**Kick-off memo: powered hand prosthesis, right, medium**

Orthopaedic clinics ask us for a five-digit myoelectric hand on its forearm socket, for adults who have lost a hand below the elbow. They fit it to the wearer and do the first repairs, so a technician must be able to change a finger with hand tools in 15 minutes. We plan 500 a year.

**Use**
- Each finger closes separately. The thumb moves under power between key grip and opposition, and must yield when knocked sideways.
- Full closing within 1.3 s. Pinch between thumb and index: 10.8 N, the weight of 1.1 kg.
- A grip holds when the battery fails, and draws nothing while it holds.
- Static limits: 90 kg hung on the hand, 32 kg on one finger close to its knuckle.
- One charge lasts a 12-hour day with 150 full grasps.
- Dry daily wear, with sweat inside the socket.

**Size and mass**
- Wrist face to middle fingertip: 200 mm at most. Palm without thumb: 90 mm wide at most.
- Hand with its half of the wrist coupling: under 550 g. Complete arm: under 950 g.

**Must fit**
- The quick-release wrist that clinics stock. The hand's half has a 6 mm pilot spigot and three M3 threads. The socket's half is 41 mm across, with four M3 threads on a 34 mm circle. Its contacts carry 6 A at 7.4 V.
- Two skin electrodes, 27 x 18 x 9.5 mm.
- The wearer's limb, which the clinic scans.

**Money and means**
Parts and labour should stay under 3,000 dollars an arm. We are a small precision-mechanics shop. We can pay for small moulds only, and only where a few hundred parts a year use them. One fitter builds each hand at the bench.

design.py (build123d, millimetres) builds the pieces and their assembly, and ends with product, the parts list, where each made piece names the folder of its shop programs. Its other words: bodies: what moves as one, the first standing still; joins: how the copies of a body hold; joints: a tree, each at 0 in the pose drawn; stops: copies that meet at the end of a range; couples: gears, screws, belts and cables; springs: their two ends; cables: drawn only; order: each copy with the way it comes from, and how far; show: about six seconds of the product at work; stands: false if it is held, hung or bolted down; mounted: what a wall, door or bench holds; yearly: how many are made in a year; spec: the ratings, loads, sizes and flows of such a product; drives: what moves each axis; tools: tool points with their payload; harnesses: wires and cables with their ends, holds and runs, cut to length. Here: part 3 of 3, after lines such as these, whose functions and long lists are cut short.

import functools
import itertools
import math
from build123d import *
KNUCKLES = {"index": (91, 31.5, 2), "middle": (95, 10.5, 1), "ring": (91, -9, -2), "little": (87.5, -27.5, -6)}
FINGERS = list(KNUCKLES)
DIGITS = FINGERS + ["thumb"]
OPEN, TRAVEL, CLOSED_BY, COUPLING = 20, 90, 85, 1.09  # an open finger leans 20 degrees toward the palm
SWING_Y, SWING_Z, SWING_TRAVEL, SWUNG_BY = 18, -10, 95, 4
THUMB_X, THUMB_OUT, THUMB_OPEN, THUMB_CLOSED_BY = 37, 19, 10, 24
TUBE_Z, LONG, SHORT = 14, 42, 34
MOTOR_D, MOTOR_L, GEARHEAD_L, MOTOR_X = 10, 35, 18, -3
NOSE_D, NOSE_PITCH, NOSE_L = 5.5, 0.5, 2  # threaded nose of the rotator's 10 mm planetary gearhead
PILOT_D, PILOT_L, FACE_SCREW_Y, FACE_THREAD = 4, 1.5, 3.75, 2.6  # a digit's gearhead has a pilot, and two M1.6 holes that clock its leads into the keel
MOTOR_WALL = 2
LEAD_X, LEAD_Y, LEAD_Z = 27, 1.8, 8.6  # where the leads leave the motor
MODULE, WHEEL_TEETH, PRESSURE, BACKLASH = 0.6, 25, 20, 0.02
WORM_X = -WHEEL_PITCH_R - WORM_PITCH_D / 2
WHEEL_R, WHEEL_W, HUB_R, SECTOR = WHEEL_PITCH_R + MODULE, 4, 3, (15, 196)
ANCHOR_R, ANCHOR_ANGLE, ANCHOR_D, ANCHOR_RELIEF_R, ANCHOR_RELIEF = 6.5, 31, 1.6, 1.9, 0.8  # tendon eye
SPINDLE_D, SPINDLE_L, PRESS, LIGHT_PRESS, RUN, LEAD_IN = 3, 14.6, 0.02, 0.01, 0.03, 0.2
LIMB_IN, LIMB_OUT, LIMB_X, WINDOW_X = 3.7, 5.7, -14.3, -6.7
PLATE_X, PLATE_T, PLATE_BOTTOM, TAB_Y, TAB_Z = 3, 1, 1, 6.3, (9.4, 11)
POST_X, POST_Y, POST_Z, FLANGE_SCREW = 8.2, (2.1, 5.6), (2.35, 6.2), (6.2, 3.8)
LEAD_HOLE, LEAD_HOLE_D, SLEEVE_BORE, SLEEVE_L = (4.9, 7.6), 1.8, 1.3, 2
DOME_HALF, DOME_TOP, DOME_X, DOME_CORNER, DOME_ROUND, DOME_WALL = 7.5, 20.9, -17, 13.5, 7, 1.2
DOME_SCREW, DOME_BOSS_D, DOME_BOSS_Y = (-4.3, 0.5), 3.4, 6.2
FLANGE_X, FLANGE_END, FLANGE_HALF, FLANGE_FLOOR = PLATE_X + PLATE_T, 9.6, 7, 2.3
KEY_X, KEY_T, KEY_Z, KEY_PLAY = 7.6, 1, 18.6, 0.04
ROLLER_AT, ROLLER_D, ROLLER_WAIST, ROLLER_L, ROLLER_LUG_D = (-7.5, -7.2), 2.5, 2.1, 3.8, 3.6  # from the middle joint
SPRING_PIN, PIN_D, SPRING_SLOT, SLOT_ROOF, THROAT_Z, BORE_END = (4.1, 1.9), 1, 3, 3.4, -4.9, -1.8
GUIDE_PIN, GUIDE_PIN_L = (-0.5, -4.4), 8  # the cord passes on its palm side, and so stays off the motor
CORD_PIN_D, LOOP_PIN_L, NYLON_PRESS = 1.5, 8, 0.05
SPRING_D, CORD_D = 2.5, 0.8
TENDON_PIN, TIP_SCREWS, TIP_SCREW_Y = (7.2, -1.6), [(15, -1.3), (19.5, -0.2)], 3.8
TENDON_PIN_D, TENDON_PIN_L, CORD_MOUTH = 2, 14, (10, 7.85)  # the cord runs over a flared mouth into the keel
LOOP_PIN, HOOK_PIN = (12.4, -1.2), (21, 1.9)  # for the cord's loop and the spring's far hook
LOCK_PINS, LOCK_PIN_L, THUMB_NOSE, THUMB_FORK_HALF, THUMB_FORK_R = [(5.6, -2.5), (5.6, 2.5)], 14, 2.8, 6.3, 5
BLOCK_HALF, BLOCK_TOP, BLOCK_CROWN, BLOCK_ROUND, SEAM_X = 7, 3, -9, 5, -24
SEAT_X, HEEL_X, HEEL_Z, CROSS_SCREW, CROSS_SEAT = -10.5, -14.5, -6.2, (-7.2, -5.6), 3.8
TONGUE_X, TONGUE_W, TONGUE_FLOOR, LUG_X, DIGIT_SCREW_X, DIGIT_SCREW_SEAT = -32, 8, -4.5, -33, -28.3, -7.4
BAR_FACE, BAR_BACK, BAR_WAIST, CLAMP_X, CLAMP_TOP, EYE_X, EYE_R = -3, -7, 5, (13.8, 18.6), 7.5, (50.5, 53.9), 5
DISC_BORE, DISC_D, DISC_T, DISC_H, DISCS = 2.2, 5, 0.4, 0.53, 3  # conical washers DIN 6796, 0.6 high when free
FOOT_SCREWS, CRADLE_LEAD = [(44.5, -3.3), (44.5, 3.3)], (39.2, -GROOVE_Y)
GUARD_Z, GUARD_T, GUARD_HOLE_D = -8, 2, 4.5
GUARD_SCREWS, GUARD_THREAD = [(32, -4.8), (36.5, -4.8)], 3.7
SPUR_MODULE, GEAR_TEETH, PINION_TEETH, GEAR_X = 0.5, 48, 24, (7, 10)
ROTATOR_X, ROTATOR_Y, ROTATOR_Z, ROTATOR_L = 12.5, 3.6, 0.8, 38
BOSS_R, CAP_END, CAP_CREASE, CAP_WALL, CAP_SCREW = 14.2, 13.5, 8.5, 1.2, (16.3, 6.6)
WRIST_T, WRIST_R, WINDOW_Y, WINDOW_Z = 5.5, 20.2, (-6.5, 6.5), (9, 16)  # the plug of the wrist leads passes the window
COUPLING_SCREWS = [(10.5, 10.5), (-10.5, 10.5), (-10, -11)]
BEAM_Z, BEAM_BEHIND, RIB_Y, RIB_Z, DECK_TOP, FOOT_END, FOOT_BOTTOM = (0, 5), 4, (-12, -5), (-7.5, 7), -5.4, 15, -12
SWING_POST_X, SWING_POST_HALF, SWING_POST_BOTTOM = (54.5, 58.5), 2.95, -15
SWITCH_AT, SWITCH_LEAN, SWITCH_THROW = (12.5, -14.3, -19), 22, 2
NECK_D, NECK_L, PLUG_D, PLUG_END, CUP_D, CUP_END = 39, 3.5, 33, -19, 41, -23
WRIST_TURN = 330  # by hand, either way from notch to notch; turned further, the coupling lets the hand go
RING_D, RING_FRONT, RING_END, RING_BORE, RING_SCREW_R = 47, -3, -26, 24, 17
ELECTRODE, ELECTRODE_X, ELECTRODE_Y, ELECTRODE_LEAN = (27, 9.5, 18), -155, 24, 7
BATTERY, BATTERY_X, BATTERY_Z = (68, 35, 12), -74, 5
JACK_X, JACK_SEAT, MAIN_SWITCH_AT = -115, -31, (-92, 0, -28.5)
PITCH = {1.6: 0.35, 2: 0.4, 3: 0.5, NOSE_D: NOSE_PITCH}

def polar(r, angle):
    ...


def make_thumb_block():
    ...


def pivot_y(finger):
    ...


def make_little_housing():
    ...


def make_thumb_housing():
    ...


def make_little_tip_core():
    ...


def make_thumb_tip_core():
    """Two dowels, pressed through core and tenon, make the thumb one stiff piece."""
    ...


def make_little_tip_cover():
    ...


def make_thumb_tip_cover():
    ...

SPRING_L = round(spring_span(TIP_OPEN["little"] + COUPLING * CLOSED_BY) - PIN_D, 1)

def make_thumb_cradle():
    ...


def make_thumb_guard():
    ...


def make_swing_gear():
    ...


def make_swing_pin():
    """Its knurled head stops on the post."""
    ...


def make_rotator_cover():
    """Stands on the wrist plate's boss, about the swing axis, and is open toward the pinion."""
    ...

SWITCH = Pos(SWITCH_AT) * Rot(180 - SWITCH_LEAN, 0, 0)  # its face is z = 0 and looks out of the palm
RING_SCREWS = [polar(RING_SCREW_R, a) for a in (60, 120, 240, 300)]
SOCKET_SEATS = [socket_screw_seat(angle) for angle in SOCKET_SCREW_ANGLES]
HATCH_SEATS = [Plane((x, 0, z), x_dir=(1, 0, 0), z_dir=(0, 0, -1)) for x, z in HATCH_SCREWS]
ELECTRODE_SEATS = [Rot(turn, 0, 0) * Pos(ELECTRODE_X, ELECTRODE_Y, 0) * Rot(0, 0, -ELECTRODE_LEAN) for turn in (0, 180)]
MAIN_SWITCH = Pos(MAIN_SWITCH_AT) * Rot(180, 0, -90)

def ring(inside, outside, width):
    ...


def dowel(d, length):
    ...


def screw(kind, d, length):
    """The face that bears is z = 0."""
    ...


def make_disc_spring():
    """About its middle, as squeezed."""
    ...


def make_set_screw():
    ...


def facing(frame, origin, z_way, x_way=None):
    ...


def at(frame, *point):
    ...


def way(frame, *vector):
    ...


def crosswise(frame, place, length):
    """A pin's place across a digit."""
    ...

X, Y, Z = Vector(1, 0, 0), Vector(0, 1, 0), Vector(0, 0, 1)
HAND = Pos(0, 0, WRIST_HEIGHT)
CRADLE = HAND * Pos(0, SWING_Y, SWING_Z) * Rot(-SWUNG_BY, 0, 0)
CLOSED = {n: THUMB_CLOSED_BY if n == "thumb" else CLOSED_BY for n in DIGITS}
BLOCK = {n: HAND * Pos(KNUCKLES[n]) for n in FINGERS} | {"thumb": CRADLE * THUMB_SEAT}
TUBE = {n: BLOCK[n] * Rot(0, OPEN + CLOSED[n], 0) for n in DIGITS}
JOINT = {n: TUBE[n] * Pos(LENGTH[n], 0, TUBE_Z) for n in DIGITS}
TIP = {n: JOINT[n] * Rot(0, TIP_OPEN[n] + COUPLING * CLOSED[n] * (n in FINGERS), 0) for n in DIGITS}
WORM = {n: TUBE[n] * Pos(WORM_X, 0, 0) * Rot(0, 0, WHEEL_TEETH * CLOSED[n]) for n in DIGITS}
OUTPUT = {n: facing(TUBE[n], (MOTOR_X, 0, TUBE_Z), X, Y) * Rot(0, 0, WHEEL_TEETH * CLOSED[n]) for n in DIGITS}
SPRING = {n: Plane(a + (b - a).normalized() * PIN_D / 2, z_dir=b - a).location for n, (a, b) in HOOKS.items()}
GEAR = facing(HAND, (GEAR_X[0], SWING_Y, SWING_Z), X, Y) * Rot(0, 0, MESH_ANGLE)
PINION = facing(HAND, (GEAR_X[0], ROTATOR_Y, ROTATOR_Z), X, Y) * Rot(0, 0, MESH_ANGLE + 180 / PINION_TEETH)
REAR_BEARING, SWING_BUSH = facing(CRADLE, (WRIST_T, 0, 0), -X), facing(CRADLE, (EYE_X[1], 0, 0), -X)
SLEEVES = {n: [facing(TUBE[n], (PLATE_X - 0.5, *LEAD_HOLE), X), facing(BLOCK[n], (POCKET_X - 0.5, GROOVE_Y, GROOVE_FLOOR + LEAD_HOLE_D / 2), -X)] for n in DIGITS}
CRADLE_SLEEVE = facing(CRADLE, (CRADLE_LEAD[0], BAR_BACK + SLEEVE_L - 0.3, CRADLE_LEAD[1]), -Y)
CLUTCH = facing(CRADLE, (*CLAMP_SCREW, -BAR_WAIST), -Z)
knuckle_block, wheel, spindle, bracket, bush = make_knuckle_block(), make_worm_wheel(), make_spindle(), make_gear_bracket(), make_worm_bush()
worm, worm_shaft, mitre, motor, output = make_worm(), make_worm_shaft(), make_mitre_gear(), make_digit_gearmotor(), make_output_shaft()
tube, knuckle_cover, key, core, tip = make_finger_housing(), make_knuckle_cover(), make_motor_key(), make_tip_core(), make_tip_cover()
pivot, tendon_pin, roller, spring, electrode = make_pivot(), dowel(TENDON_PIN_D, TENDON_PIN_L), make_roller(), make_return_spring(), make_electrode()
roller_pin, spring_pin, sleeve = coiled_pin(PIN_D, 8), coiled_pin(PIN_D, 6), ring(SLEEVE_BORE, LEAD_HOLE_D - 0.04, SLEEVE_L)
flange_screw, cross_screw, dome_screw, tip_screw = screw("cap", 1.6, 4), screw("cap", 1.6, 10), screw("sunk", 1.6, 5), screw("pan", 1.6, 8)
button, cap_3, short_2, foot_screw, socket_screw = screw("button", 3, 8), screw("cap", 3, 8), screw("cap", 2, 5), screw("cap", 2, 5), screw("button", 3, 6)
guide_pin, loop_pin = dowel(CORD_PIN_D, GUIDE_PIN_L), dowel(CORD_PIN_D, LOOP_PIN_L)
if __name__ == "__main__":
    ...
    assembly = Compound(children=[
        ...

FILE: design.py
        GEAR * make_swing_gear(),  # Swing gear-1
        HAND * Pos(0, SWING_Y, SWING_Z) * make_rotator_cover(),  # Rotator cover-1
        facing(HAND, (WRIST_T + CAP_WALL, *CAP_SCREW), X) * short_2,  # Rotator cover screw-1
        REAR_BEARING * ring(6, 9, 4),  # Rear bearing outer-1
        REAR_BEARING * ring(4, 5.6, 4),  # Rear bearing inner-1
        SWING_BUSH * bush,  # Swing bush-1
        facing(HAND, (SWING_POST_X[1], SWING_Y, SWING_Z), -X) * make_swing_pin(),  # Swing pin-1
        facing(HAND, (sum(SWING_POST_X) / 2, SWING_Y, SWING_Z - SPINDLE_D / 2 - 3), -Z) * make_set_screw(),  # Set screw-1
        CRADLE * make_thumb_cradle(),  # Thumb cradle-1
        *[CLUTCH * Pos(0, 0, (k + 0.5) * DISC_H) * Rot(180 * k, 0, 0) * make_disc_spring() for k in range(DISCS)],  # Clutch spring
        CLUTCH * Pos(0, 0, DISCS * DISC_H) * screw("cap", 2, 10),  # Clutch screw-1
        CRADLE * Pos(0, 0, GUARD_Z - GUARD_T) * make_thumb_guard(),  # Thumb guard-1
        *[facing(CRADLE, (*p, GUARD_Z - GUARD_T), -Z) * dome_screw for p in GUARD_SCREWS],  # Guard screw
        *[facing(CRADLE, (x, BAR_BACK + 2, z), -Y) * foot_screw for x, z in FOOT_SCREWS],  # Foot screw
        BLOCK["thumb"] * make_thumb_block(),  # Thumb block-1
        *[BLOCK[n] * knuckle_block for n in FINGERS],  # Knuckle block
        *[facing(BLOCK[n], (DIGIT_SCREW_X, 0, DIGIT_SCREW_SEAT), -Z) * button for n in FINGERS],  # Digit screw
        *[BLOCK[n] * wheel for n in DIGITS],  # Worm wheel

        *[facing(BLOCK[n], (CROSS_SCREW[0], CROSS_SEAT, CROSS_SCREW[1]), Y) * cross_screw for n in DIGITS],  # Cross screw
        *[facing(BLOCK[n], (0, 0, 0), Y) * spindle for n in DIGITS],  # Spindle
        *[TUBE[n] * bracket for n in DIGITS],  # Gear bracket
        *[place * sleeve for n in DIGITS for place in SLEEVES[n]],  # Lead sleeve
        CRADLE_SLEEVE * sleeve,  # Lead sleeve-11
        CRADLE_SLEEVE * Pos(0, 0, -SLEEVE_L - 0.3) * sleeve,  # Lead sleeve-12
        *[facing(TUBE[n], (WORM_X, 0, s * LIMB_IN), Z * s) * bush for n in DIGITS for s in (-1, 1)],  # Worm bush
        *[WORM[n] * worm for n in DIGITS],  # Worm
        *[WORM[n] * worm_shaft for n in DIGITS],  # Worm shaft
        *[place * mitre for n in DIGITS for place in (facing(WORM[n], (0, 0, TUBE_Z), -Z, X), OUTPUT[n] * Pos(0, 0, WORM_X - MOTOR_X))],  # Mitre gear
        *[TUBE[n] * Pos(MOTOR_X, 0, TUBE_Z) * motor for n in DIGITS],  # Digit gearmotor
        *[OUTPUT[n] * output for n in DIGITS],  # Gearmotor shaft
        *[facing(TUBE[n], (MOTOR_X - MOTOR_WALL, s * FACE_SCREW_Y, TUBE_Z), -X) * flange_screw for n in DIGITS for s in (-1, 1)],  # Motor screw
        *[TUBE[n] * tube for n in FINGERS[:3]],  # Finger housing
        TUBE["little"] * make_little_housing(),  # Little housing-1
        TUBE["thumb"] * make_thumb_housing(),  # Thumb housing-1
        *[facing(TUBE[n], (KEY_X, 0, KEY_Z), X, Y) * key for n in DIGITS],  # Motor key
        *[facing(TUBE[n], (FLANGE_SCREW[0], s * FLANGE_SCREW[1], PLATE_BOTTOM), -Z) * flange_screw for n in DIGITS for s in (-1, 1)],  # Flange screw
        *[TUBE[n] * knuckle_cover for n in DIGITS],  # Knuckle cover
        *[facing(TUBE[n], (DOME_SCREW[0], 0.1 - DOME_HALF, DOME_SCREW[1]), -Y) * dome_screw for n in DIGITS],  # Knuckle screw
        *[facing(JOINT[n], (ROLLER_AT[0], 0, ROLLER_AT[1]), Y) * roller for n in FINGERS],  # Roller
        *[crosswise(JOINT[n], ROLLER_AT, 8) * roller_pin for n in FINGERS],  # Roller pin
        *[crosswise(JOINT[n], SPRING_PIN, 6) * spring_pin for n in FINGERS],  # Spring pin
        *[crosswise(JOINT[n], GUIDE_PIN, GUIDE_PIN_L) * guide_pin for n in FINGERS],  # Guide pin
        *[facing(JOINT[n], (0, s * pivot_y(n in FINGERS), 0), Y * -s) * pivot for n in DIGITS for s in (-1, 1)],  # Pivot
        *[SPRING[n] * spring for n in FINGERS],  # Return spring
        *[TIP[n] * core for n in FINGERS[:3]],  # Tip core
        TIP["little"] * make_little_tip_core(),  # Little tip core-1
        TIP["thumb"] * make_thumb_tip_core(),  # Thumb tip core-1
        *[crosswise(TIP["thumb"], p, LOCK_PIN_L) * dowel(TENDON_PIN_D, LOCK_PIN_L) for p in LOCK_PINS],  # Lock pin
        *[crosswise(TIP[n], TENDON_PIN, TENDON_PIN_L) * tendon_pin for n in FINGERS],  # Tendon pin
        *[crosswise(TIP[n], LOOP_PIN, LOOP_PIN_L) * loop_pin for n in FINGERS],  # Loop pin
        *[crosswise(TIP[n], HOOK_PIN, 6) * spring_pin for n in FINGERS],  # Hook pin
        *[facing(TIP[n], (x, TIP_SCREW_Y, z), Y) * tip_screw for n in DIGITS for x, z in TIP_SCREWS],  # Tip screw
        TIP["index"] * tip,  # Index tip cover-1
        *[TIP[n] * tip for n in ("middle", "ring")],  # Tip cover
        TIP["little"] * make_little_tip_cover(),  # Little tip cover-1
        TIP["thumb"] * make_thumb_tip_cover(),  # Thumb tip cover-1
    ])


# ---------------------------------------------------------------- the product

def made(folder, material, finish, **more):
    return {"folder": folder, "material": material, "finish": finish, **more}


def thread(male, d, start, end):
    return {"male": male, "d": d, "pitch": PITCH[d], "from": list(start), "to": list(end)}


def hinge(name, on, frame, axis, span=None, **more):
    return {"name": name, "type": "hinge", "on": on, "moves": name, "at": at(frame, 0, 0, 0), "axis": way(frame, *axis), **({"range": span} if span else {}), **more}


def put(copies, frame, *moves):
    """A step of the order; the moves lead from the place outward."""
    copies = [copies] if isinstance(copies, str) else copies
    if len(moves) > 1:
        return {"put": copies, "path": [way(frame, *move) for move in moves]}
    return {"put": copies, "from": way(frame, *moves[0].normalized()), "travel": moves[0].length}


def some(piece, count):
    return [f"{piece}-{k + 1}" for k in range(count)]


HOUSINGS = dict(zip(DIGITS, some("Finger housing", 3) + ["Little housing-1", "Thumb housing-1"]))
COVERS = dict(zip(DIGITS, ["Index tip cover-1"] + some("Tip cover", 2) + ["Little tip cover-1", "Thumb tip cover-1"]))
CORES = dict(zip(DIGITS, some("Tip core", 3) + ["Little tip core-1", "Thumb tip core-1"]))
BLOCKS = dict(zip(DIGITS, some("Knuckle block", 4) + ["Thumb block-1"]))

bodies = {
    "socket": ["Forearm shell-1"],
    "wrist": ["Wrist plug-1", "Wrist plate-1", "Chassis-1", "Controller board-1", "Back shell-1", "Cuff screw-1", "Palm cover-1", "Palm screw-1", "Switch-1", "Rotator gearmotor-1",
              "Rotator cover-1", "Rotator cover screw-1", "Rear bearing outer-1", "Swing pin-1", "Set screw-1",
              *some("Coupling screw", 3), *some("Chassis screw", 3), *some("Chassis dowel", 2), *some("Board screw", 3), "Short shell screw-1", "Long shell screw-1", *some("Digit screw", 4)],
    "switch": ["Switch slider-1"],
    "main switch": ["Main switch slider-1"],
    "thumb swing": ["Thumb cradle-1", "Swing gear-1", "Clutch screw-1", "Thumb guard-1", "Lead sleeve-11", "Lead sleeve-12", "Rear bearing inner-1", "Swing bush-1",
                    *some("Clutch spring", DISCS), *some("Guard screw", 2), *some("Foot screw", 2)],
    "swing motor": ["Rotator shaft-1", "Swing pinion-1"]}
SWITCHES = [("Switch", "wrist", SWITCH), ("Main switch", "socket", MAIN_SWITCH)]
joints = [
    hinge("wrist", "socket", HAND, X, [-WRIST_TURN, WRIST_TURN], holds_by=["Wrist cup-1", "Wrist plug-1"]),
    *({"name": name.lower(), "type": "slide", "on": body, "moves": name.lower(), "at": at(HAND * place, 0, 0, 0), "axis": way(HAND * place, *Y), "range": [0, SWITCH_THROW],
       "holds_by": [f"{name}-1", f"{name} slider-1"]} for name, body, place in SWITCHES),
    hinge("thumb swing", "wrist", CRADLE * Pos(THUMB_X, 0, 0), -X, [-SWUNG_BY, SWING_TRAVEL - SWUNG_BY]),
    hinge("swing motor", "wrist", PINION, Z)]
couples = [{"follows": "swing motor", "drive": "thumb swing", "ratio": GEAR_TEETH / PINION_TEETH, "between": ["Swing pinion-1", "Swing gear-1"]}]
# At each change of grip the swing first runs onto a stop, which its current shows: a slip of the clutch loses no position.
drives = [{"joint": "thumb swing", "by": ["Rotator gearmotor-1", "Rotator shaft-1"], "rated": 0.28, "peak": 0.38, "speed": 140}]
# Glue is retaining compound on shafts and bearings, epoxy on ring and switches, and silicone on keys, sleeves and electrode mounts. Threads in metal take threadlocker.
joins = [["Lamination ring-1", "Forearm shell-1", "glue"], ["Battery pad-1", "Inner socket-1", "glue"], ["Main switch-1", "Hatch-1", "glue"],
         *([f"Electrode mount-{k}", other, "glue"] for k in (1, 2) for other in (f"Electrode-{k}", "Inner socket-1")),
         *([c, "Inner socket-1", "press"] for c in some("Socket insert", len(SOCKET_SEATS))), *([c, "Forearm shell-1", "press"] for c in some("Hatch insert", 2)),
         *([c, "Chassis-1", "press"] for c in some("Chassis dowel", 2)),
         ["Switch-1", "Palm cover-1", "glue"], ["Swing pinion-1", "Rotator shaft-1", "glue"], ["Thumb cradle-1", "Swing gear-1", "clamp"], ["Lead sleeve-11", "Thumb cradle-1", "glue"],
         ["Lead sleeve-12", "Thumb cradle-1", "glue"], ["Rear bearing outer-1", "Wrist plate-1", "glue"], ["Rear bearing inner-1", "Swing gear-1", "glue"], ["Swing bush-1", "Thumb cradle-1", "press"]]
springs, tendons, digit_groups = [], [], {}

for k, n in enumerate(DIGITS, 1):
    one = lambda piece: f"{piece}-{k}"
    two = lambda piece: [f"{piece}-{2 * k - 1}", f"{piece}-{2 * k}"]
    finger, base, frame = n in FINGERS, "wrist" if n in FINGERS else "thumb swing", TUBE[n]
    span = [-CLOSED[n], TRAVEL - CLOSED[n]]
    pins = [*map(one, ("Tendon pin", "Loop pin", "Hook pin"))] if finger else some("Lock pin", 2)
    outer = [CORES[n], *pins, COVERS[n], *two("Tip screw")]
    front_sleeve, rear_sleeve = two("Lead sleeve")
    bodies[base] += [BLOCKS[n], one("Worm wheel"), one("Cross screw"), one("Spindle"), rear_sleeve]
    bodies[n] = [HOUSINGS[n], front_sleeve, *map(one, ("Gear bracket", "Digit gearmotor", "Motor key", "Knuckle cover", "Knuckle screw")),
                 *two("Worm bush"), *two("Motor screw"), *two("Flange screw"), *two("Pivot")]
    bodies[f"{n} worm"] = [one("Worm"), one("Worm shaft"), two("Mitre gear")[0]]
    bodies[f"{n} motor"] = [one("Gearmotor shaft"), two("Mitre gear")[1]]
    joints += [hinge(n, base, frame, Y, span, holds_by=[one("Worm"), one("Worm wheel")]), hinge(f"{n} worm", n, WORM[n], Z), hinge(f"{n} motor", n, OUTPUT[n], Z)]
    couples += [{"follows": f"{n} worm", "drive": n, "ratio": WHEEL_TEETH, "between": [one("Worm"), one("Worm wheel")]},
                {"follows": f"{n} motor", "drive": f"{n} worm", "ratio": 1, "between": two("Mitre gear")[::-1]}]
    # Through 64 x 1 x 25 at 20 percent: 0.49 N m at 0.46 A without end, 0.98 N m at 0.92 A when closing, and 1.3 N m from 1.23 A pulses at the full 7.4 V.
    # Gears, bushes and spindle run in MoS2 grease; the 20 percent hold up to a friction of 0.11.
    # No brake is fitted: the worm, of 4.9 degrees lead, locks itself
    drives.append({"joint": n, "by": [one("Digit gearmotor"), one("Gearmotor shaft")], "rated": 0.49, "peak": 1.3, "speed": 77, "brake": True})
    joins += [[one("Spindle"), one("Worm wheel"), "press"], [one("Worm shaft"), one("Worm"), "press"],
              [two("Mitre gear")[0], one("Worm shaft"), "glue"], [two("Mitre gear")[1], one("Gearmotor shaft"), "glue"], [one("Motor key"), HOUSINGS[n], "glue"],
              [front_sleeve, one("Gear bracket"), "glue"], [rear_sleeve, BLOCKS[n], "glue"], *([c, CORES[n], "press"] for c in pins),
              *([c, one("Gear bracket"), "press"] for c in two("Worm bush")), *([c, HOUSINGS[n], "press"] for c in two("Pivot"))]
    if finger:
        tube_pins = [*map(one, ("Roller pin", "Guide pin", "Spring pin"))]
        bodies[n] += [one("Roller"), *tube_pins]  # the roller turns freely on its pin
        bodies[f"{n} tip"] = outer + [one("Return spring")]  # the spring hangs between tube and tip, and pulls with 1 to 2.2 N
        joins += [[c, HOUSINGS[n], "press"] for c in tube_pins]
        joints.append(hinge(f"{n} tip", n, JOINT[n], Y, [COUPLING * end for end in span]))
        couples.append({"follows": f"{n} tip", "drive": n, "ratio": COUPLING, "cable": True})  # the cord keeps this ratio within 2.5 degrees, on an arm of 4.2 to 6 mm
        springs.append({"copy": one("Return spring"), "from": [n, at(SPRING[n], 0, 0, 0)], "to": [f"{n} tip", at(SPRING[n], 0, 0, SPRING_L)]})
        # A loop of UHMWPE cord, spliced to length on a jig, is hitched through the wheel's eye and led over the roller, under the guide pin,
        # behind the fork's pin and round the loop pin. It is drawn as its two strands
        eye, lay = polar(ANCHOR_R, ANCHOR_ANGLE), CORD_D / 2 + 0.05
        beside = lambda place, d, angle, s: (place[0] + polar(d / 2 + lay, angle)[0], s * lay, place[1] + polar(d / 2 + lay, angle)[1])
        tendons += [{"d": CORD_D, "finish": "light grey fabric", "through": [
            [base, at(BLOCK[n], eye[0], s * (WHEEL_W - ANCHOR_RELIEF) / 2, eye[1])],
            [n, at(frame, CORD_MOUTH[0], s * lay, CORD_MOUTH[1] - 0.5), way(frame, *X)],
            [n, at(JOINT[n], *beside(ROLLER_AT, ROLLER_WAIST, 90, s)), way(frame, *X)],
            [n, at(JOINT[n], *beside(GUIDE_PIN, CORD_PIN_D, 255, s))],
            [f"{n} tip", at(TIP[n], *beside(TENDON_PIN, TENDON_PIN_D, 100, s))],
            *([f"{n} tip", at(TIP[n], *beside(LOOP_PIN, CORD_PIN_D, angle, side))] for angle, side in ((90 * s, s), (45 * s, s / 2), (0, 0)))]} for s in (-1, 1)]
        middle = [put(one("Guide pin"), frame, Y * 15), put(one("Roller"), frame, Z * -6), put(one("Roller pin"), frame, Y * 12),
                  put(one("Return spring"), SPRING[n], Z * 15), put(one("Spring pin"), frame, Y * 12)]
    else:
        bodies[n] += outer
        joins += [[c, HOUSINGS[n], "press"] for c in pins]
        middle = []
    digit_groups[n] = {"group": n, "steps": [
        {"put": [one("Gear bracket")]}, put(front_sleeve, frame, X * 8),
        put(two("Worm bush")[0], frame, Z * 2.3, X * -10), put(two("Worm bush")[1], frame, Z * -2.3, X * -10),
        put([one("Digit gearmotor"), one("Gearmotor shaft")], frame, X * 20), put(two("Motor screw"), frame, X * -15), put(two("Mitre gear")[1], frame, X * -12),
        put(one("Worm wheel"), frame, X * 20, Z * -20), put(one("Worm"), frame, X * -10), put(two("Mitre gear")[0], frame, X * -10), put(one("Worm shaft"), frame, Z * -20),
        put(HOUSINGS[n], frame, X * 32), put(one("Motor key"), frame, Z * 5), put(two("Flange screw"), frame, Z * -6),
        put(one("Knuckle cover"), frame, X * -22), put(one("Spindle"), frame, Y * 18), put(one("Knuckle screw"), frame, Y * -8),
        *middle, put(CORES[n], TIP[n], X * 30), put(two("Pivot")[0], frame, Y * -8), put(two("Pivot")[1], frame, Y * 8), put(pins, frame, Y * -16),
        put(COVERS[n], TIP[n], X * 34 - Z * (3 if n in FINGERS[:3] else 0)), put(two("Tip screw"), frame, Y * 12),
        put(BLOCKS[n], BLOCK[n], X * -16), put(one("Cross screw"), frame, Y * 15), put(rear_sleeve, BLOCK[n], Z * 3, X * -20)]}

hand_steps = [
    {"put": ["Chassis-1"]}, put(some("Chassis dowel", 2), HAND, X * -8),
    put(["Rotator gearmotor-1", "Rotator shaft-1"], HAND, X * 6, Z * 20), put("Swing pinion-1", HAND, X * -10),  # the gearmotor is screwed in
    {"group": "cradle", "steps": [
        {"put": ["Thumb cradle-1"]}, put("Swing bush-1", HAND, X * 10), put("Lead sleeve-12", CRADLE, Y * 5), put("Lead sleeve-11", CRADLE, Y * -5),
        digit_groups["thumb"], put("@thumb", CRADLE, Y * 20), put(some("Foot screw", 2), CRADLE, Y * -10),
        put("Thumb guard-1", CRADLE, Z * -5), put(some("Guard screw", 2), CRADLE, Z * -8)]},
    put("@cradle", HAND, Z * -30), put("Swing pin-1", HAND, X * 25), put("Set screw-1", HAND, Z * -6),
    {"group": "wrist plate", "steps": [
        {"put": ["Wrist plate-1"]}, put(["Rear bearing outer-1", "Rear bearing inner-1"], HAND, X * 8), put("Swing gear-1", HAND, X * 8),
        put("Rotator cover-1", HAND, X * 15), put("Rotator cover screw-1", HAND, X * 15)]},
    put("@wrist plate", HAND, X * -20), put(some("Chassis screw", 3), HAND, X * -14),
    {"group": "clutch screw", "steps": [{"put": ["Clutch screw-1"]}, *(put(c, CRADLE, Z * 12) for c in some("Clutch spring", DISCS)[::-1])]}, put("@clutch screw", CRADLE, Z * -14),
    put("Wrist plug-1", HAND, X * -10), put(some("Coupling screw", 3), HAND, X * 11.5),
    *(step for n in FINGERS[::-1] for step in (digit_groups[n], put(f"@{n}", HAND, X * 110))),
    put(some("Digit screw", 2), HAND, Z * -10, Y * 40), put(some("Digit screw", 4)[2:], HAND, Z * -10, X * -20, Z * -35),
    put("Controller board-1", HAND, Z * 25), put(some("Board screw", 3), HAND, Z * 15),
    {"group": "palm cover", "steps": [{"put": ["Palm cover-1"]}, put(["Switch-1", "Switch slider-1"], HAND, Z * 20)]},
    put("@palm cover", HAND, Z * -11, Y * -50), put("Palm screw-1", HAND, Z * -10),
    put("Back shell-1", HAND, Z * 40), put(["Short shell screw-1", "Long shell screw-1", "Cuff screw-1"], HAND, Z * 25)]

seated = lambda piece, seats: [put(f"{piece}-{k}", seat.location, Z * 10) for k, seat in enumerate(seats, 1)]
order = [
    {"put": ["Forearm shell-1"]}, *seated("Hatch insert", HATCH_SEATS), put("Battery-1", HAND, X * -180),
    {"group": "inner socket", "steps": [
        {"put": ["Inner socket-1"]}, *seated("Socket insert", SOCKET_SEATS),
        *(put(f"{piece}-{k}", seat, Y * 15) for k, seat in enumerate(ELECTRODE_SEATS, 1) for piece in ("Electrode mount", "Electrode")), put("Battery pad-1", HAND, X * 10)]},
    put("@inner socket", HAND, X * -105), *seated("Socket screw", SOCKET_SEATS),
    {"group": "wrist ring", "steps": [{"put": ["Lamination ring-1"]}, put("Wrist cup-1", HAND, X * 25), put(some("Ring screw", 4), HAND, X * -10)]},
    put("@wrist ring", HAND, X * 30),
    {"group": "hatch", "steps": [
        {"put": ["Hatch-1"]}, put("Charging jack-1", HAND, Z * -20), put("Jack nut-1", HAND, Z * 14), put(["Main switch-1", "Main switch slider-1"], HAND, Z * 14),
        put("Power board-1", HAND, Z * 14), put(some("Power board screw", 2), HAND, Z * 14)]},
    put("@hatch", HAND, Z * -45), *seated("Hatch screw", HATCH_SEATS),
    {"group": "hand", "steps": hand_steps}, put("@hand", HAND, X * 25)]


def terminal(copy, kind, frame, point, out, row, **more):
    return {"on": copy, "by": kind, "at": at(frame, *point), "out": way(frame, *out), "row": way(frame, *row), **more}


def dab(copy, frame, point, along, kind="glue", **more):
    return {"by": kind, "on": copy, "at": at(frame, *point), "along": way(frame, *along), **more}


def plug(ref, **more):
    return {"board": "Controller board-1", "ref": ref, "after": "Board screw-3", "keyed": "label", **more}


def motor_wires(ref):
    plus, minus = (2, 1) if ref in ("J4", "J6", "J7") else (1, 2)
    return [[f"{ref}_P", f"board.{plus}", "motor.1", "AWG32 PTFE flex red", 0.45], [f"{ref}_N", f"board.{minus}", "motor.2", "AWG32 PTFE flex black", 0.45]]


# A digit's leads run down its keel, through the bracket's plate, in a loop beside the knuckle axis and along the block's groove.
SOCKETS = dict(zip(DIGITS, ("J7", "J6", "J4", "J3", "J8")))
KEEL_RUN, KNUCKLE_RUN, PALM_RUN = 25, 34, {"index": 28, "middle": 29, "ring": 26, "little": 23}
harnesses = []
for k, n in enumerate(DIGITS, 1):
    holds = {name: {"by": f"Lead sleeve-{i}", "at": at(place, 0, 0, SLEEVE_L / 2), "along": way(place, *Z)}
             for i, name, place in zip((2 * k - 1, 2 * k), ("plate", "block"), SLEEVES[n])}
    holds["block"]["after"] = holds["block"]["by"]
    run = ["motor", KEEL_RUN, at(TUBE[n], FLANGE_END + 1, LEAD_Y, LEAD_Z - 0.3), "plate", KNUCKLE_RUN, *(at(TUBE[n], -7, LEAD_HOLE[0] + 0.5, z) for z in (5, -3)), "block"]
    if n in FINGERS:
        x, y, z = KNUCKLES[n]
        run += [PALM_RUN[n], at(HAND, x + LUG_X, y + 2.5, BEAM_Z[1] + 2.5), "board"]
    else:
        holds |= {"cradle": {"by": "Lead sleeve-11", "at": at(CRADLE_SLEEVE, 0, 0, SLEEVE_L / 2), "along": way(CRADLE_SLEEVE, *Z), "after": "@thumb"},
                  "bar": {"tie": "Thumb cradle-1", "at": at(CRADLE, 29, BAR_BACK - 0.7, -1), "along": way(CRADLE, *-X), "after": "@thumb"},
                  "rotator": {"tie": "Rotator gearmotor-1", "at": at(HAND, 16, 8.7, -1.6), "along": way(HAND, -1, 0, 0.6), "after": "@cradle"}}
        run += [6.7, "cradle", 14, "bar", 24, "rotator", 23, at(HAND, 13.5, 12, 6), "board"]
    harnesses.append({"name": f"{n.capitalize()} leads", "after": f"Digit gearmotor-{k}", "holds": holds, "runs": [run], "wires": motor_wires(SOCKETS[n]),
                      "ends": {"motor": terminal(f"Digit gearmotor-{k}", "lead", TUBE[n], (LEAD_X, LEAD_Y, LEAD_Z), -X, Y, pitch=0.66),
                               "board": plug(SOCKETS[n], fitted_in_place=True)}})

WRIST_WIRES = [("VARM", "AWG20 silicone red", 5), ("GND", "AWG20 silicone black", 5), ("CLOSE", "AWG26 silicone yellow", 0.01), ("OPEN", "AWG26 silicone white", 0.01)]
harnesses += [
    {"name": "Rotator leads", "after": "Board screw-3", "wires": motor_wires("J5"),
     "ends": {"motor": terminal("Rotator gearmotor-1", "lead", HAND, (ROTATOR_X + ROTATOR_L, ROTATOR_Y, ROTATOR_Z + 1.5), X, Y, pitch=0.8), "board": plug("J5")},
     "runs": [["motor", 18, at(HAND, 56, ROTATOR_Y, 6.5), "board"]]},
    {"name": "Wrist leads", "after": "Wrist plug-1",
     "ends": {"wrist": terminal("Wrist plug-1", "lead", HAND, (0, 0, sum(WINDOW_Z) / 2), X, Y, pitch=1.5), "board": plug("J1")},
     "runs": [{"via": ["wrist", 10.5, "board"], "cover": "sleeve"}], "wires": [[net, f"board.{k}", f"wrist.{k}", size, amps] for k, (net, size, amps) in enumerate(WRIST_WIRES, 1)]},
    {"name": "Switch leads", "after": "Switch-1",
     "ends": {"switch": terminal("Switch-1", "solder", HAND * SWITCH, (2.8, 0, -3), X, Y, pitch=2.5), "board": plug("J2", after="Palm screw-1")},
     "runs": [["switch", 48, at(HAND, 21, -17, -8), at(HAND, 14, -20, 1), at(HAND, 9, -17, 7), "board"]],
     "wires": [["GATE", "board.1", "switch.1", "AWG30 flex blue", 0.01], ["GND", "board.2", "switch.2", "AWG30 flex black", 0.01]]}]


def power_plug(ref, **more):
    return {"board": "Power board-1", "ref": ref, **more}


# In the socket every lead plugs into the power board, with slack to do so outside the open hatch.
harnesses += [
    {"name": "Battery leads", "after": "Battery-1",
     "ends": {"pack": terminal("Battery-1", "lead", HAND, (BATTERY_X - BATTERY[0] / 2, 12, BATTERY_Z + 2), -X, Y, pitch=2), "board": power_plug("J1")},
     "runs": [["pack", 110, at(HAND, -113, 16, 1), at(HAND, -105, 16, -7), at(HAND, -80, 12, -6), at(HAND, -50, 16, -6), at(HAND, -46, 12, -11), "board"]],
     "wires": [["VBAT", "pack.1", "board.1", "AWG20 silicone red", 5], ["GND", "pack.2", "board.2", "AWG20 silicone black", 5]]},
    {"name": "Coupling leads", "after": "@wrist ring",
     "ends": {"wrist": terminal("Wrist cup-1", "lead", HAND, (RING_END, 0, -4), -X, Y, pitch=2), "board": power_plug("J2")},
     "runs": [["wrist", 80, at(HAND, -36, 8, -9), at(HAND, -35, 2, -17), at(HAND, -36, -12, -10), at(HAND, -46, -10, -12), "board"]],
     "wires": [[net, f"board.{k}", f"wrist.{k}", size, amps] for k, (net, size, amps) in enumerate(WRIST_WIRES, 1)]},
    {"name": "Charging leads", "after": "Charging jack-1",
     "ends": {"jack": terminal("Charging jack-1", "solder", HAND, (JACK_X, 3.3, JACK_SEAT + 11), Y, X, pitch=2), "board": power_plug("J5", after="Power board screw-2")},
     "runs": [["jack", 36, at(HAND, -113, 11, -16), at(HAND, -108, 5, -6), "board"]],
     "wires": [[net, f"jack.{k}", f"board.{k}", f"AWG26 silicone {colour}", amps] for k, (net, colour, amps) in enumerate((("CHARGE", "red", 0.6), ("GND", "black", 0.6), ("BREAK", "blue", 0.01)), 1)]},
    {"name": "Main switch leads", "after": "Main switch-1",
     "ends": {"switch": terminal("Main switch-1", "solder", HAND * Pos(MAIN_SWITCH_AT), (0, -2.8, 3), -Y, X, pitch=2.5), "board": power_plug("J6", after="Power board screw-2")},
     "runs": [["switch", 48, at(HAND, -102, -9, -23), at(HAND, -110, -10, -17), at(HAND, -107, -10, -8), "board"]],
     "wires": [["GATE", "board.1", "switch.1", "AWG30 flex blue", 0.01], ["BREAK", "board.2", "switch.2", "AWG30 flex black", 0.01]]},
    *({"name": f"Electrode cable {k}", "after": f"Electrode-{k}",
       "ends": {"skin": terminal(f"Electrode-{k}", "JST GH 3", HAND * ELECTRODE_SEATS[k - 1], (ELECTRODE[0] / 2, 7.1, 0), X, Z, keyed="label"), "board": power_plug(ref, keyed="label")},
       "holds": {"tape": dab("Inner socket-1", HAND, (-123, 20.3 * s, 0), (-0.8, 0.55 * s, 0), "tape")},
       "runs": [["board", 85, *(at(HAND, *p) for p in slack), "tape", 20, "skin"]],
       "wires": [[net, f"board.{pin}", f"skin.{pin}", f"AWG28 silicone {colour}", 0.01] for pin, (net, colour) in enumerate((("VSKIN", "red"), (signal, "white"), ("GND", "black")), 1)]}
      for k, s, signal, ref, slack in ((1, 1, "OPEN", "J3", [(-82, 2, -6), (-86, 20, -12), (-108, 24, -8)]), (2, -1, "CLOSE", "J4", [(-88, -16, -6), (-90, -23, -13), (-110, -22, -8)])))]

SILVER, BLACK, SKIN, STEEL = "aluminium", "#26272b plastic", "#dcab7e plastic", "stainless steel"
DIGIT_MOTOR = "brushed DC gear motor 10 mm, 4.5 V 1.5 W, 64:1"
SWING_MOTOR = "brushed DC gear motor 10 mm, 4.5 V 1.5 W, 256:1"
WRIST_UNIT = "prosthetic quick-release wrist with ratchet detent and 4-pole coaxial slip ring 7.4 V 6 A"
SWITCH_UNIT = "slide switch 30 V 0.3 A with detent"
NOSE = [thread(True, NOSE_D, (0, 0, 0), (-NOSE_L, 0, 0))]
FACE = [thread(False, 1.6, (0, s * FACE_SCREW_Y, 0), (FACE_THREAD, s * FACE_SCREW_Y, 0)) for s in (-1, 1)]


def grip(fingers, thumb, swing, seconds, **more):
    move = {n: angle - CLOSED_BY for n, angle in zip(FINGERS, fingers)}
    return {"move": move | {"thumb": thumb - THUMB_CLOSED_BY, "thumb swing": swing - SWUNG_BY} | more, "seconds": seconds}


product = {
    "name": "Five-digit myoelectric prosthetic hand",
    "yearly": 500,
    "pieces": {
        "Forearm shell": made("forearm_shell", "PA12", SKIN),
        "Hatch": made("hatch", "PA12", SKIN),
        "Inner socket": made("inner_socket", "PA12", SKIN),
        "Electrode mount": made("electrode_mount", "foam", "grey foam"),
        "Power board": made("power_board", "FR4", "green plastic"),
        "Lamination ring": made("lamination_ring", "aluminium 6061-T6", SILVER),
        "Wrist plate": made("wrist_plate", "aluminium 7075-T6", SILVER),
        "Chassis": made("chassis", "aluminium 7075-T6", SILVER),
        "Controller board": made("controller_board", "FR4", "green plastic"),
        "Back shell": made("back_shell", "PC-ABS", BLACK),
        "Palm cover": made("palm_cover", "PC-ABS", BLACK),
        "Rotator cover": made("rotator_cover", "PC-ABS", BLACK),
        "Swing pinion": made("swing_pinion", "alloy steel 42CrMo4", "blackened steel"),
        "Swing gear": made("swing_gear", "phosphor bronze", "bronze"),
        "Thumb cradle": made("thumb_cradle", "aluminium 7075-T6", SILVER),
        "Thumb guard": made("thumb_guard", "aluminium 6061-T6", SILVER),
        "Thumb block": made("thumb_block", "aluminium 7075-T6", SILVER),
        "Knuckle block": made("knuckle_block", "aluminium 7075-T6", SILVER),
        "Worm wheel": made("worm_wheel", "bronze CuAl10", "bronze"),
        "Spindle": made("spindle", "stainless steel 420", STEEL),
        "Swing pin": made("swing_pin", "stainless steel 420", STEEL),
        "Gear bracket": made("gear_bracket", "alloy steel 42CrMo4", "nickel plated steel"),
        "Worm bush": made("worm_bush", "phosphor bronze", "bronze"),
        "Swing bush": made("worm_bush", "phosphor bronze", "bronze"),
        "Worm": made("worm", "alloy steel 42CrMo4", "steel"),
        "Worm shaft": made("worm_shaft", "alloy steel 42CrMo4", "steel"),
        "Mitre gear": made("mitre_gear", "alloy steel 42CrMo4", "steel"),
        "Finger housing": made("finger_housing", "PA6-GF30", BLACK),
        "Little housing": made("little_housing", "PA6-GF30", BLACK),
        "Thumb housing": made("thumb_housing", "PA6-GF30", BLACK),
        "Motor key": made("motor_key", "stainless steel 304", STEEL),
        "Knuckle cover": made("knuckle_cover", "PA6-GF30", BLACK),
        "Roller": made("roller", "acetal (POM)", "white plastic"),
        "Pivot": made("pivot", "free-cutting steel 11SMnPb30", "blackened steel"),
        "Return spring": made("return_spring", "stainless steel 304", STEEL),
        "Tip core": made("tip_core", "PA6-GF30", BLACK),
        "Little tip core": made("little_tip_core", "PA6-GF30", BLACK),
        "Thumb tip core": made("thumb_tip_core", "PA6-GF30", BLACK),
        "Index tip cover": made("tip_cover", "silicone", "#d9d2c8 rubber"),
        "Tip cover": made("tip_cover", "silicone", "#26272b rubber"),
        "Little tip cover": made("little_tip_cover", "silicone", "#26272b rubber"),
        "Thumb tip cover": made("thumb_tip_cover", "silicone", "#26272b rubber"),
        "Digit gearmotor": {"bought": DIGIT_MOTOR, "finish": STEEL, "grams": 16, "threads": FACE},
        "Gearmotor shaft": {"bought": DIGIT_MOTOR, "finish": STEEL, "grams": 0.3},
        "Rotator gearmotor": {"bought": SWING_MOTOR, "finish": STEEL, "grams": 17, "threads": NOSE},
        "Rotator shaft": {"bought": SWING_MOTOR, "finish": STEEL, "grams": 0.3},
        "Wrist cup": {"bought": WRIST_UNIT, "finish": "blackened steel", "grams": 45, "threads": [thread(False, 3, (CUP_END, *p), (CUP_END + 3.8, *p)) for p in RING_SCREWS]},
        "Wrist plug": {"bought": WRIST_UNIT, "finish": "blackened steel", "grams": 65, "threads": [thread(False, 3, (0, *p), (-7, *p)) for p in COUPLING_SCREWS]},
        "Battery": {"bought": "lithium-polymer battery pack 7.4 V 1300 mAh with protection circuit and thermistor", "finish": "blue plastic", "grams": 68},
        "Battery pad": {"bought": "self-adhesive foam pad 12 x 10 x 9", "finish": "black foam", "material": "foam", "grams": 0.2},
        "Electrode": {"bought": "myoelectric electrode with amplifier 27 x 18 x 9.5, 7.4 V", "finish": "grey plastic", "grams": 4.5},
        "Switch": {"bought": SWITCH_UNIT, "finish": "black plastic", "grams": 0.5},
        "Switch slider": {"bought": SWITCH_UNIT, "finish": "black plastic", "grams": 0.1},
        "Main switch": {"bought": SWITCH_UNIT, "finish": "black plastic", "grams": 0.5},
        "Main switch slider": {"bought": SWITCH_UNIT, "finish": "black plastic", "grams": 0.1},
        "Lead sleeve": {"bought": "silicone sleeving 1.3 x 0.25, cut 2 long", "finish": "black rubber", "material": "silicone", "grams": 0.01},
        "Charging jack": {"bought": "JACK 5.5x2.1"},  # with a break contact on its sleeve
        "Jack nut": {"bought": "ISO4035 M8x1"},
        "Rear bearing outer": {"bought": "BEARING 684"},
        "Rear bearing inner": {"bought": "BEARING 684"},
        "Chassis dowel": {"bought": "ISO2338 2x6"},
        "Clutch spring": {"bought": "conical spring washer DIN 6796 M2", "finish": "blackened steel", "grams": 0.05},
        "Tendon pin": {"bought": "hardened stainless dowel pin ISO 8734 2x14 C1", "finish": STEEL, "grams": 0.34},
        "Lock pin": {"bought": "ISO2338 2x14", "finish": STEEL},
        "Guide pin": {"bought": "ISO2338 1.5x8", "finish": STEEL},
        "Loop pin": {"bought": "hardened stainless dowel pin ISO 8734 1.5x8 C1", "finish": STEEL, "grams": 0.11},
        "Hook pin": {"bought": "coiled spring pin ISO 8750 1x6", "finish": STEEL, "grams": 0.03},
        "Roller pin": {"bought": "coiled spring pin ISO 8750 1x8", "finish": STEEL, "grams": 0.04},
        "Spring pin": {"bought": "coiled spring pin ISO 8750 1x6", "finish": STEEL, "grams": 0.03},
        "Set screw": {"bought": "ISO4026 M2x3"},
        "Digit screw": {"bought": "ISO7380 M3x8", "finish": "zinc steel"},  # class 12.9
        "Palm screw": {"bought": "ISO7380 M3x8", "finish": STEEL},
        "Ring screw": {"bought": "ISO4762 M3x6", "finish": STEEL},
        "Coupling screw": {"bought": "ISO4762 M3x8", "finish": STEEL},
        "Chassis screw": {"bought": "ISO4762 M3x8", "finish": STEEL},
        "Board screw": {"bought": "ISO4762 M2x5", "finish": STEEL},
        "Foot screw": {"bought": "ISO4762 M2x5", "finish": STEEL},
        "Rotator cover screw": {"bought": "ISO4762 M2x5", "finish": STEEL},
        "Short shell screw": {"bought": "ISO4762 M2x16", "finish": STEEL},
        "Long shell screw": {"bought": "ISO4762 M2x20", "finish": STEEL},
        "Clutch screw": {"bought": "ISO4762 M2x10", "finish": "blackened steel"},
        "Flange screw": {"bought": "ISO4762 M1.6x4", "finish": "blackened steel"},
        "Motor screw": {"bought": "ISO4762 M1.6x4", "finish": "blackened steel"},
        "Cross screw": {"bought": "ISO4762 M1.6x10", "finish": "zinc steel"},  # class 12.9
        "Knuckle screw": {"bought": "countersunk screw ISO 7046 M1.6x5", "finish": STEEL, "grams": 0.1, "threads": [thread(True, 1.6, (0, 0, -0.7), (0, 0, -5))]},
        "Guard screw": {"bought": "countersunk screw ISO 7046 M1.6x5", "finish": STEEL, "grams": 0.1, "threads": [thread(True, 1.6, (0, 0, -0.7), (0, 0, -5))]},
        "Cuff screw": {"bought": "countersunk screw ISO 7046 M2x5", "finish": STEEL, "grams": 0.15, "threads": [thread(True, 2, (0, 0, -0.9), (0, 0, -5))]},
        "Tip screw": {"bought": "TAPPING 1.6x8", "finish": STEEL},
        "Power board screw": {"bought": "TAPPING 2.2x6.5", "finish": STEEL},
        "Socket insert": {"bought": "INSERT M3x4"},
        "Hatch insert": {"bought": "INSERT M3x4"},
        "Hatch screw": {"bought": "ISO7380 M3x6", "finish": STEEL},
        "Socket screw": {"bought": "ISO7380 M3x6", "finish": STEEL}},  # 90 kg on the hand bear on the shell's six holes with 21 MPa
    "bodies": bodies,
    "joins": joins,
    "joints": joints,
    "stops": [{"joint": name.lower(), "at": end, "between": [f"{name} slider-1", f"{name}-1"]} for name, _, _ in SWITCHES for end in (0, SWITCH_THROW)],
    "couples": couples,
    "springs": springs,
    "drives": drives,
    "tools": [{"on": COVERS["index"], "at": at(TIP["index"], 38, 0, -6), "payload_kg": 1.1}],  # the 10.8 N of a pinch between index and thumb

    # Rails and loads:
    # In the socket, on the power board:
    #   VBAT  7.4 V: battery on J1, through its own protection to the 5 A fuse F1. The leads of this current are AWG20.
    #   VARM  7.4 V, 5 A peak: through Q1 to J2, the wrist's slip ring and the hand. The main switch on J6 turns it off, and so does a plug in the jack.
    #   VSKIN 7.4 V, 20 mA: VARM through the 50 mA resettable fuse F2 to the electrodes on J3 and J4.
    #   CHARGE 8.4 V, 0.65 A from the hand's class II mains charger: jack on J5, resettable fuse F3 and blocking diode D1. The pack's protection watches its cells and thermistor.
    # In the hand, on the controller board:
    #   VM    7.4 V, 5 A peak: VARM on J1 through fuse F1 and Q1, which the slide switch on J2 turns off, cutting all drives.
    #   +3V3  30 mA: regulator U7 from VM, for the radio microcontroller A1 and the motion sensor U8.
    #   Motors: little J3, ring J4, swing J5, middle J6, thumb J8 and index J7, each on four MOSFETs with a gate driver (U1 to U6) and a 68 milliohm shunt.
    #           By the shunts the microcontroller chops a digit to 0.92 A and the swing to 0.35 A; one digit at a time gets pulses of up to 1.25 A.
    #   Electrodes: OPEN and CLOSE, through the slip ring and J1 to two analogue inputs. The shunts go to six more.
    "cables": tendons,
    "harnesses": harnesses,
    "order": order,
    "show": [grip((CLOSED_BY,) * 4, 0, SWUNG_BY, 0.8, wrist=150),
             grip((0, 0, 0, 0), 0, 0, 1.2),
             grip((0, 0, 0, 0), 0, 95, 0.7),
             grip((39, 20, 10, 5), 56, 76, 0.8),
             grip((20, 20, 10, 5), 0, SWUNG_BY, 0.8),
             grip((0, 88, 88, 88), 55, SWUNG_BY, 1.1),
             grip((CLOSED_BY,) * 4, THUMB_CLOSED_BY, SWUNG_BY, 1.2),
             grip((CLOSED_BY,) * 4, THUMB_CLOSED_BY, SWUNG_BY, 0.8, wrist=0)],
    "stands": False,
    "mounted": ["Inner socket-1"],
    "spec": {"grams": 830,  # 500 g for the hand with its coupling, and an estimate of 330 g for the socket with battery and electrodes
             "volts": 7.4,
             # Static limits: a strap with 32 kg close to one knuckle, and 90 kg on the hand.
             "loads": [{"on": HOUSINGS["middle"], "newtons": 314, "way": way(TUBE["middle"], *Z), "at": at(TUBE["middle"], FLANGE_END + 3, 0, 6)},
                       {"on": "Chassis-1", "newtons": 883, "way": [1, 0, 0], "at": at(BLOCK["middle"], SEAM_X, -BLOCK_HALF, -4)}]},
}
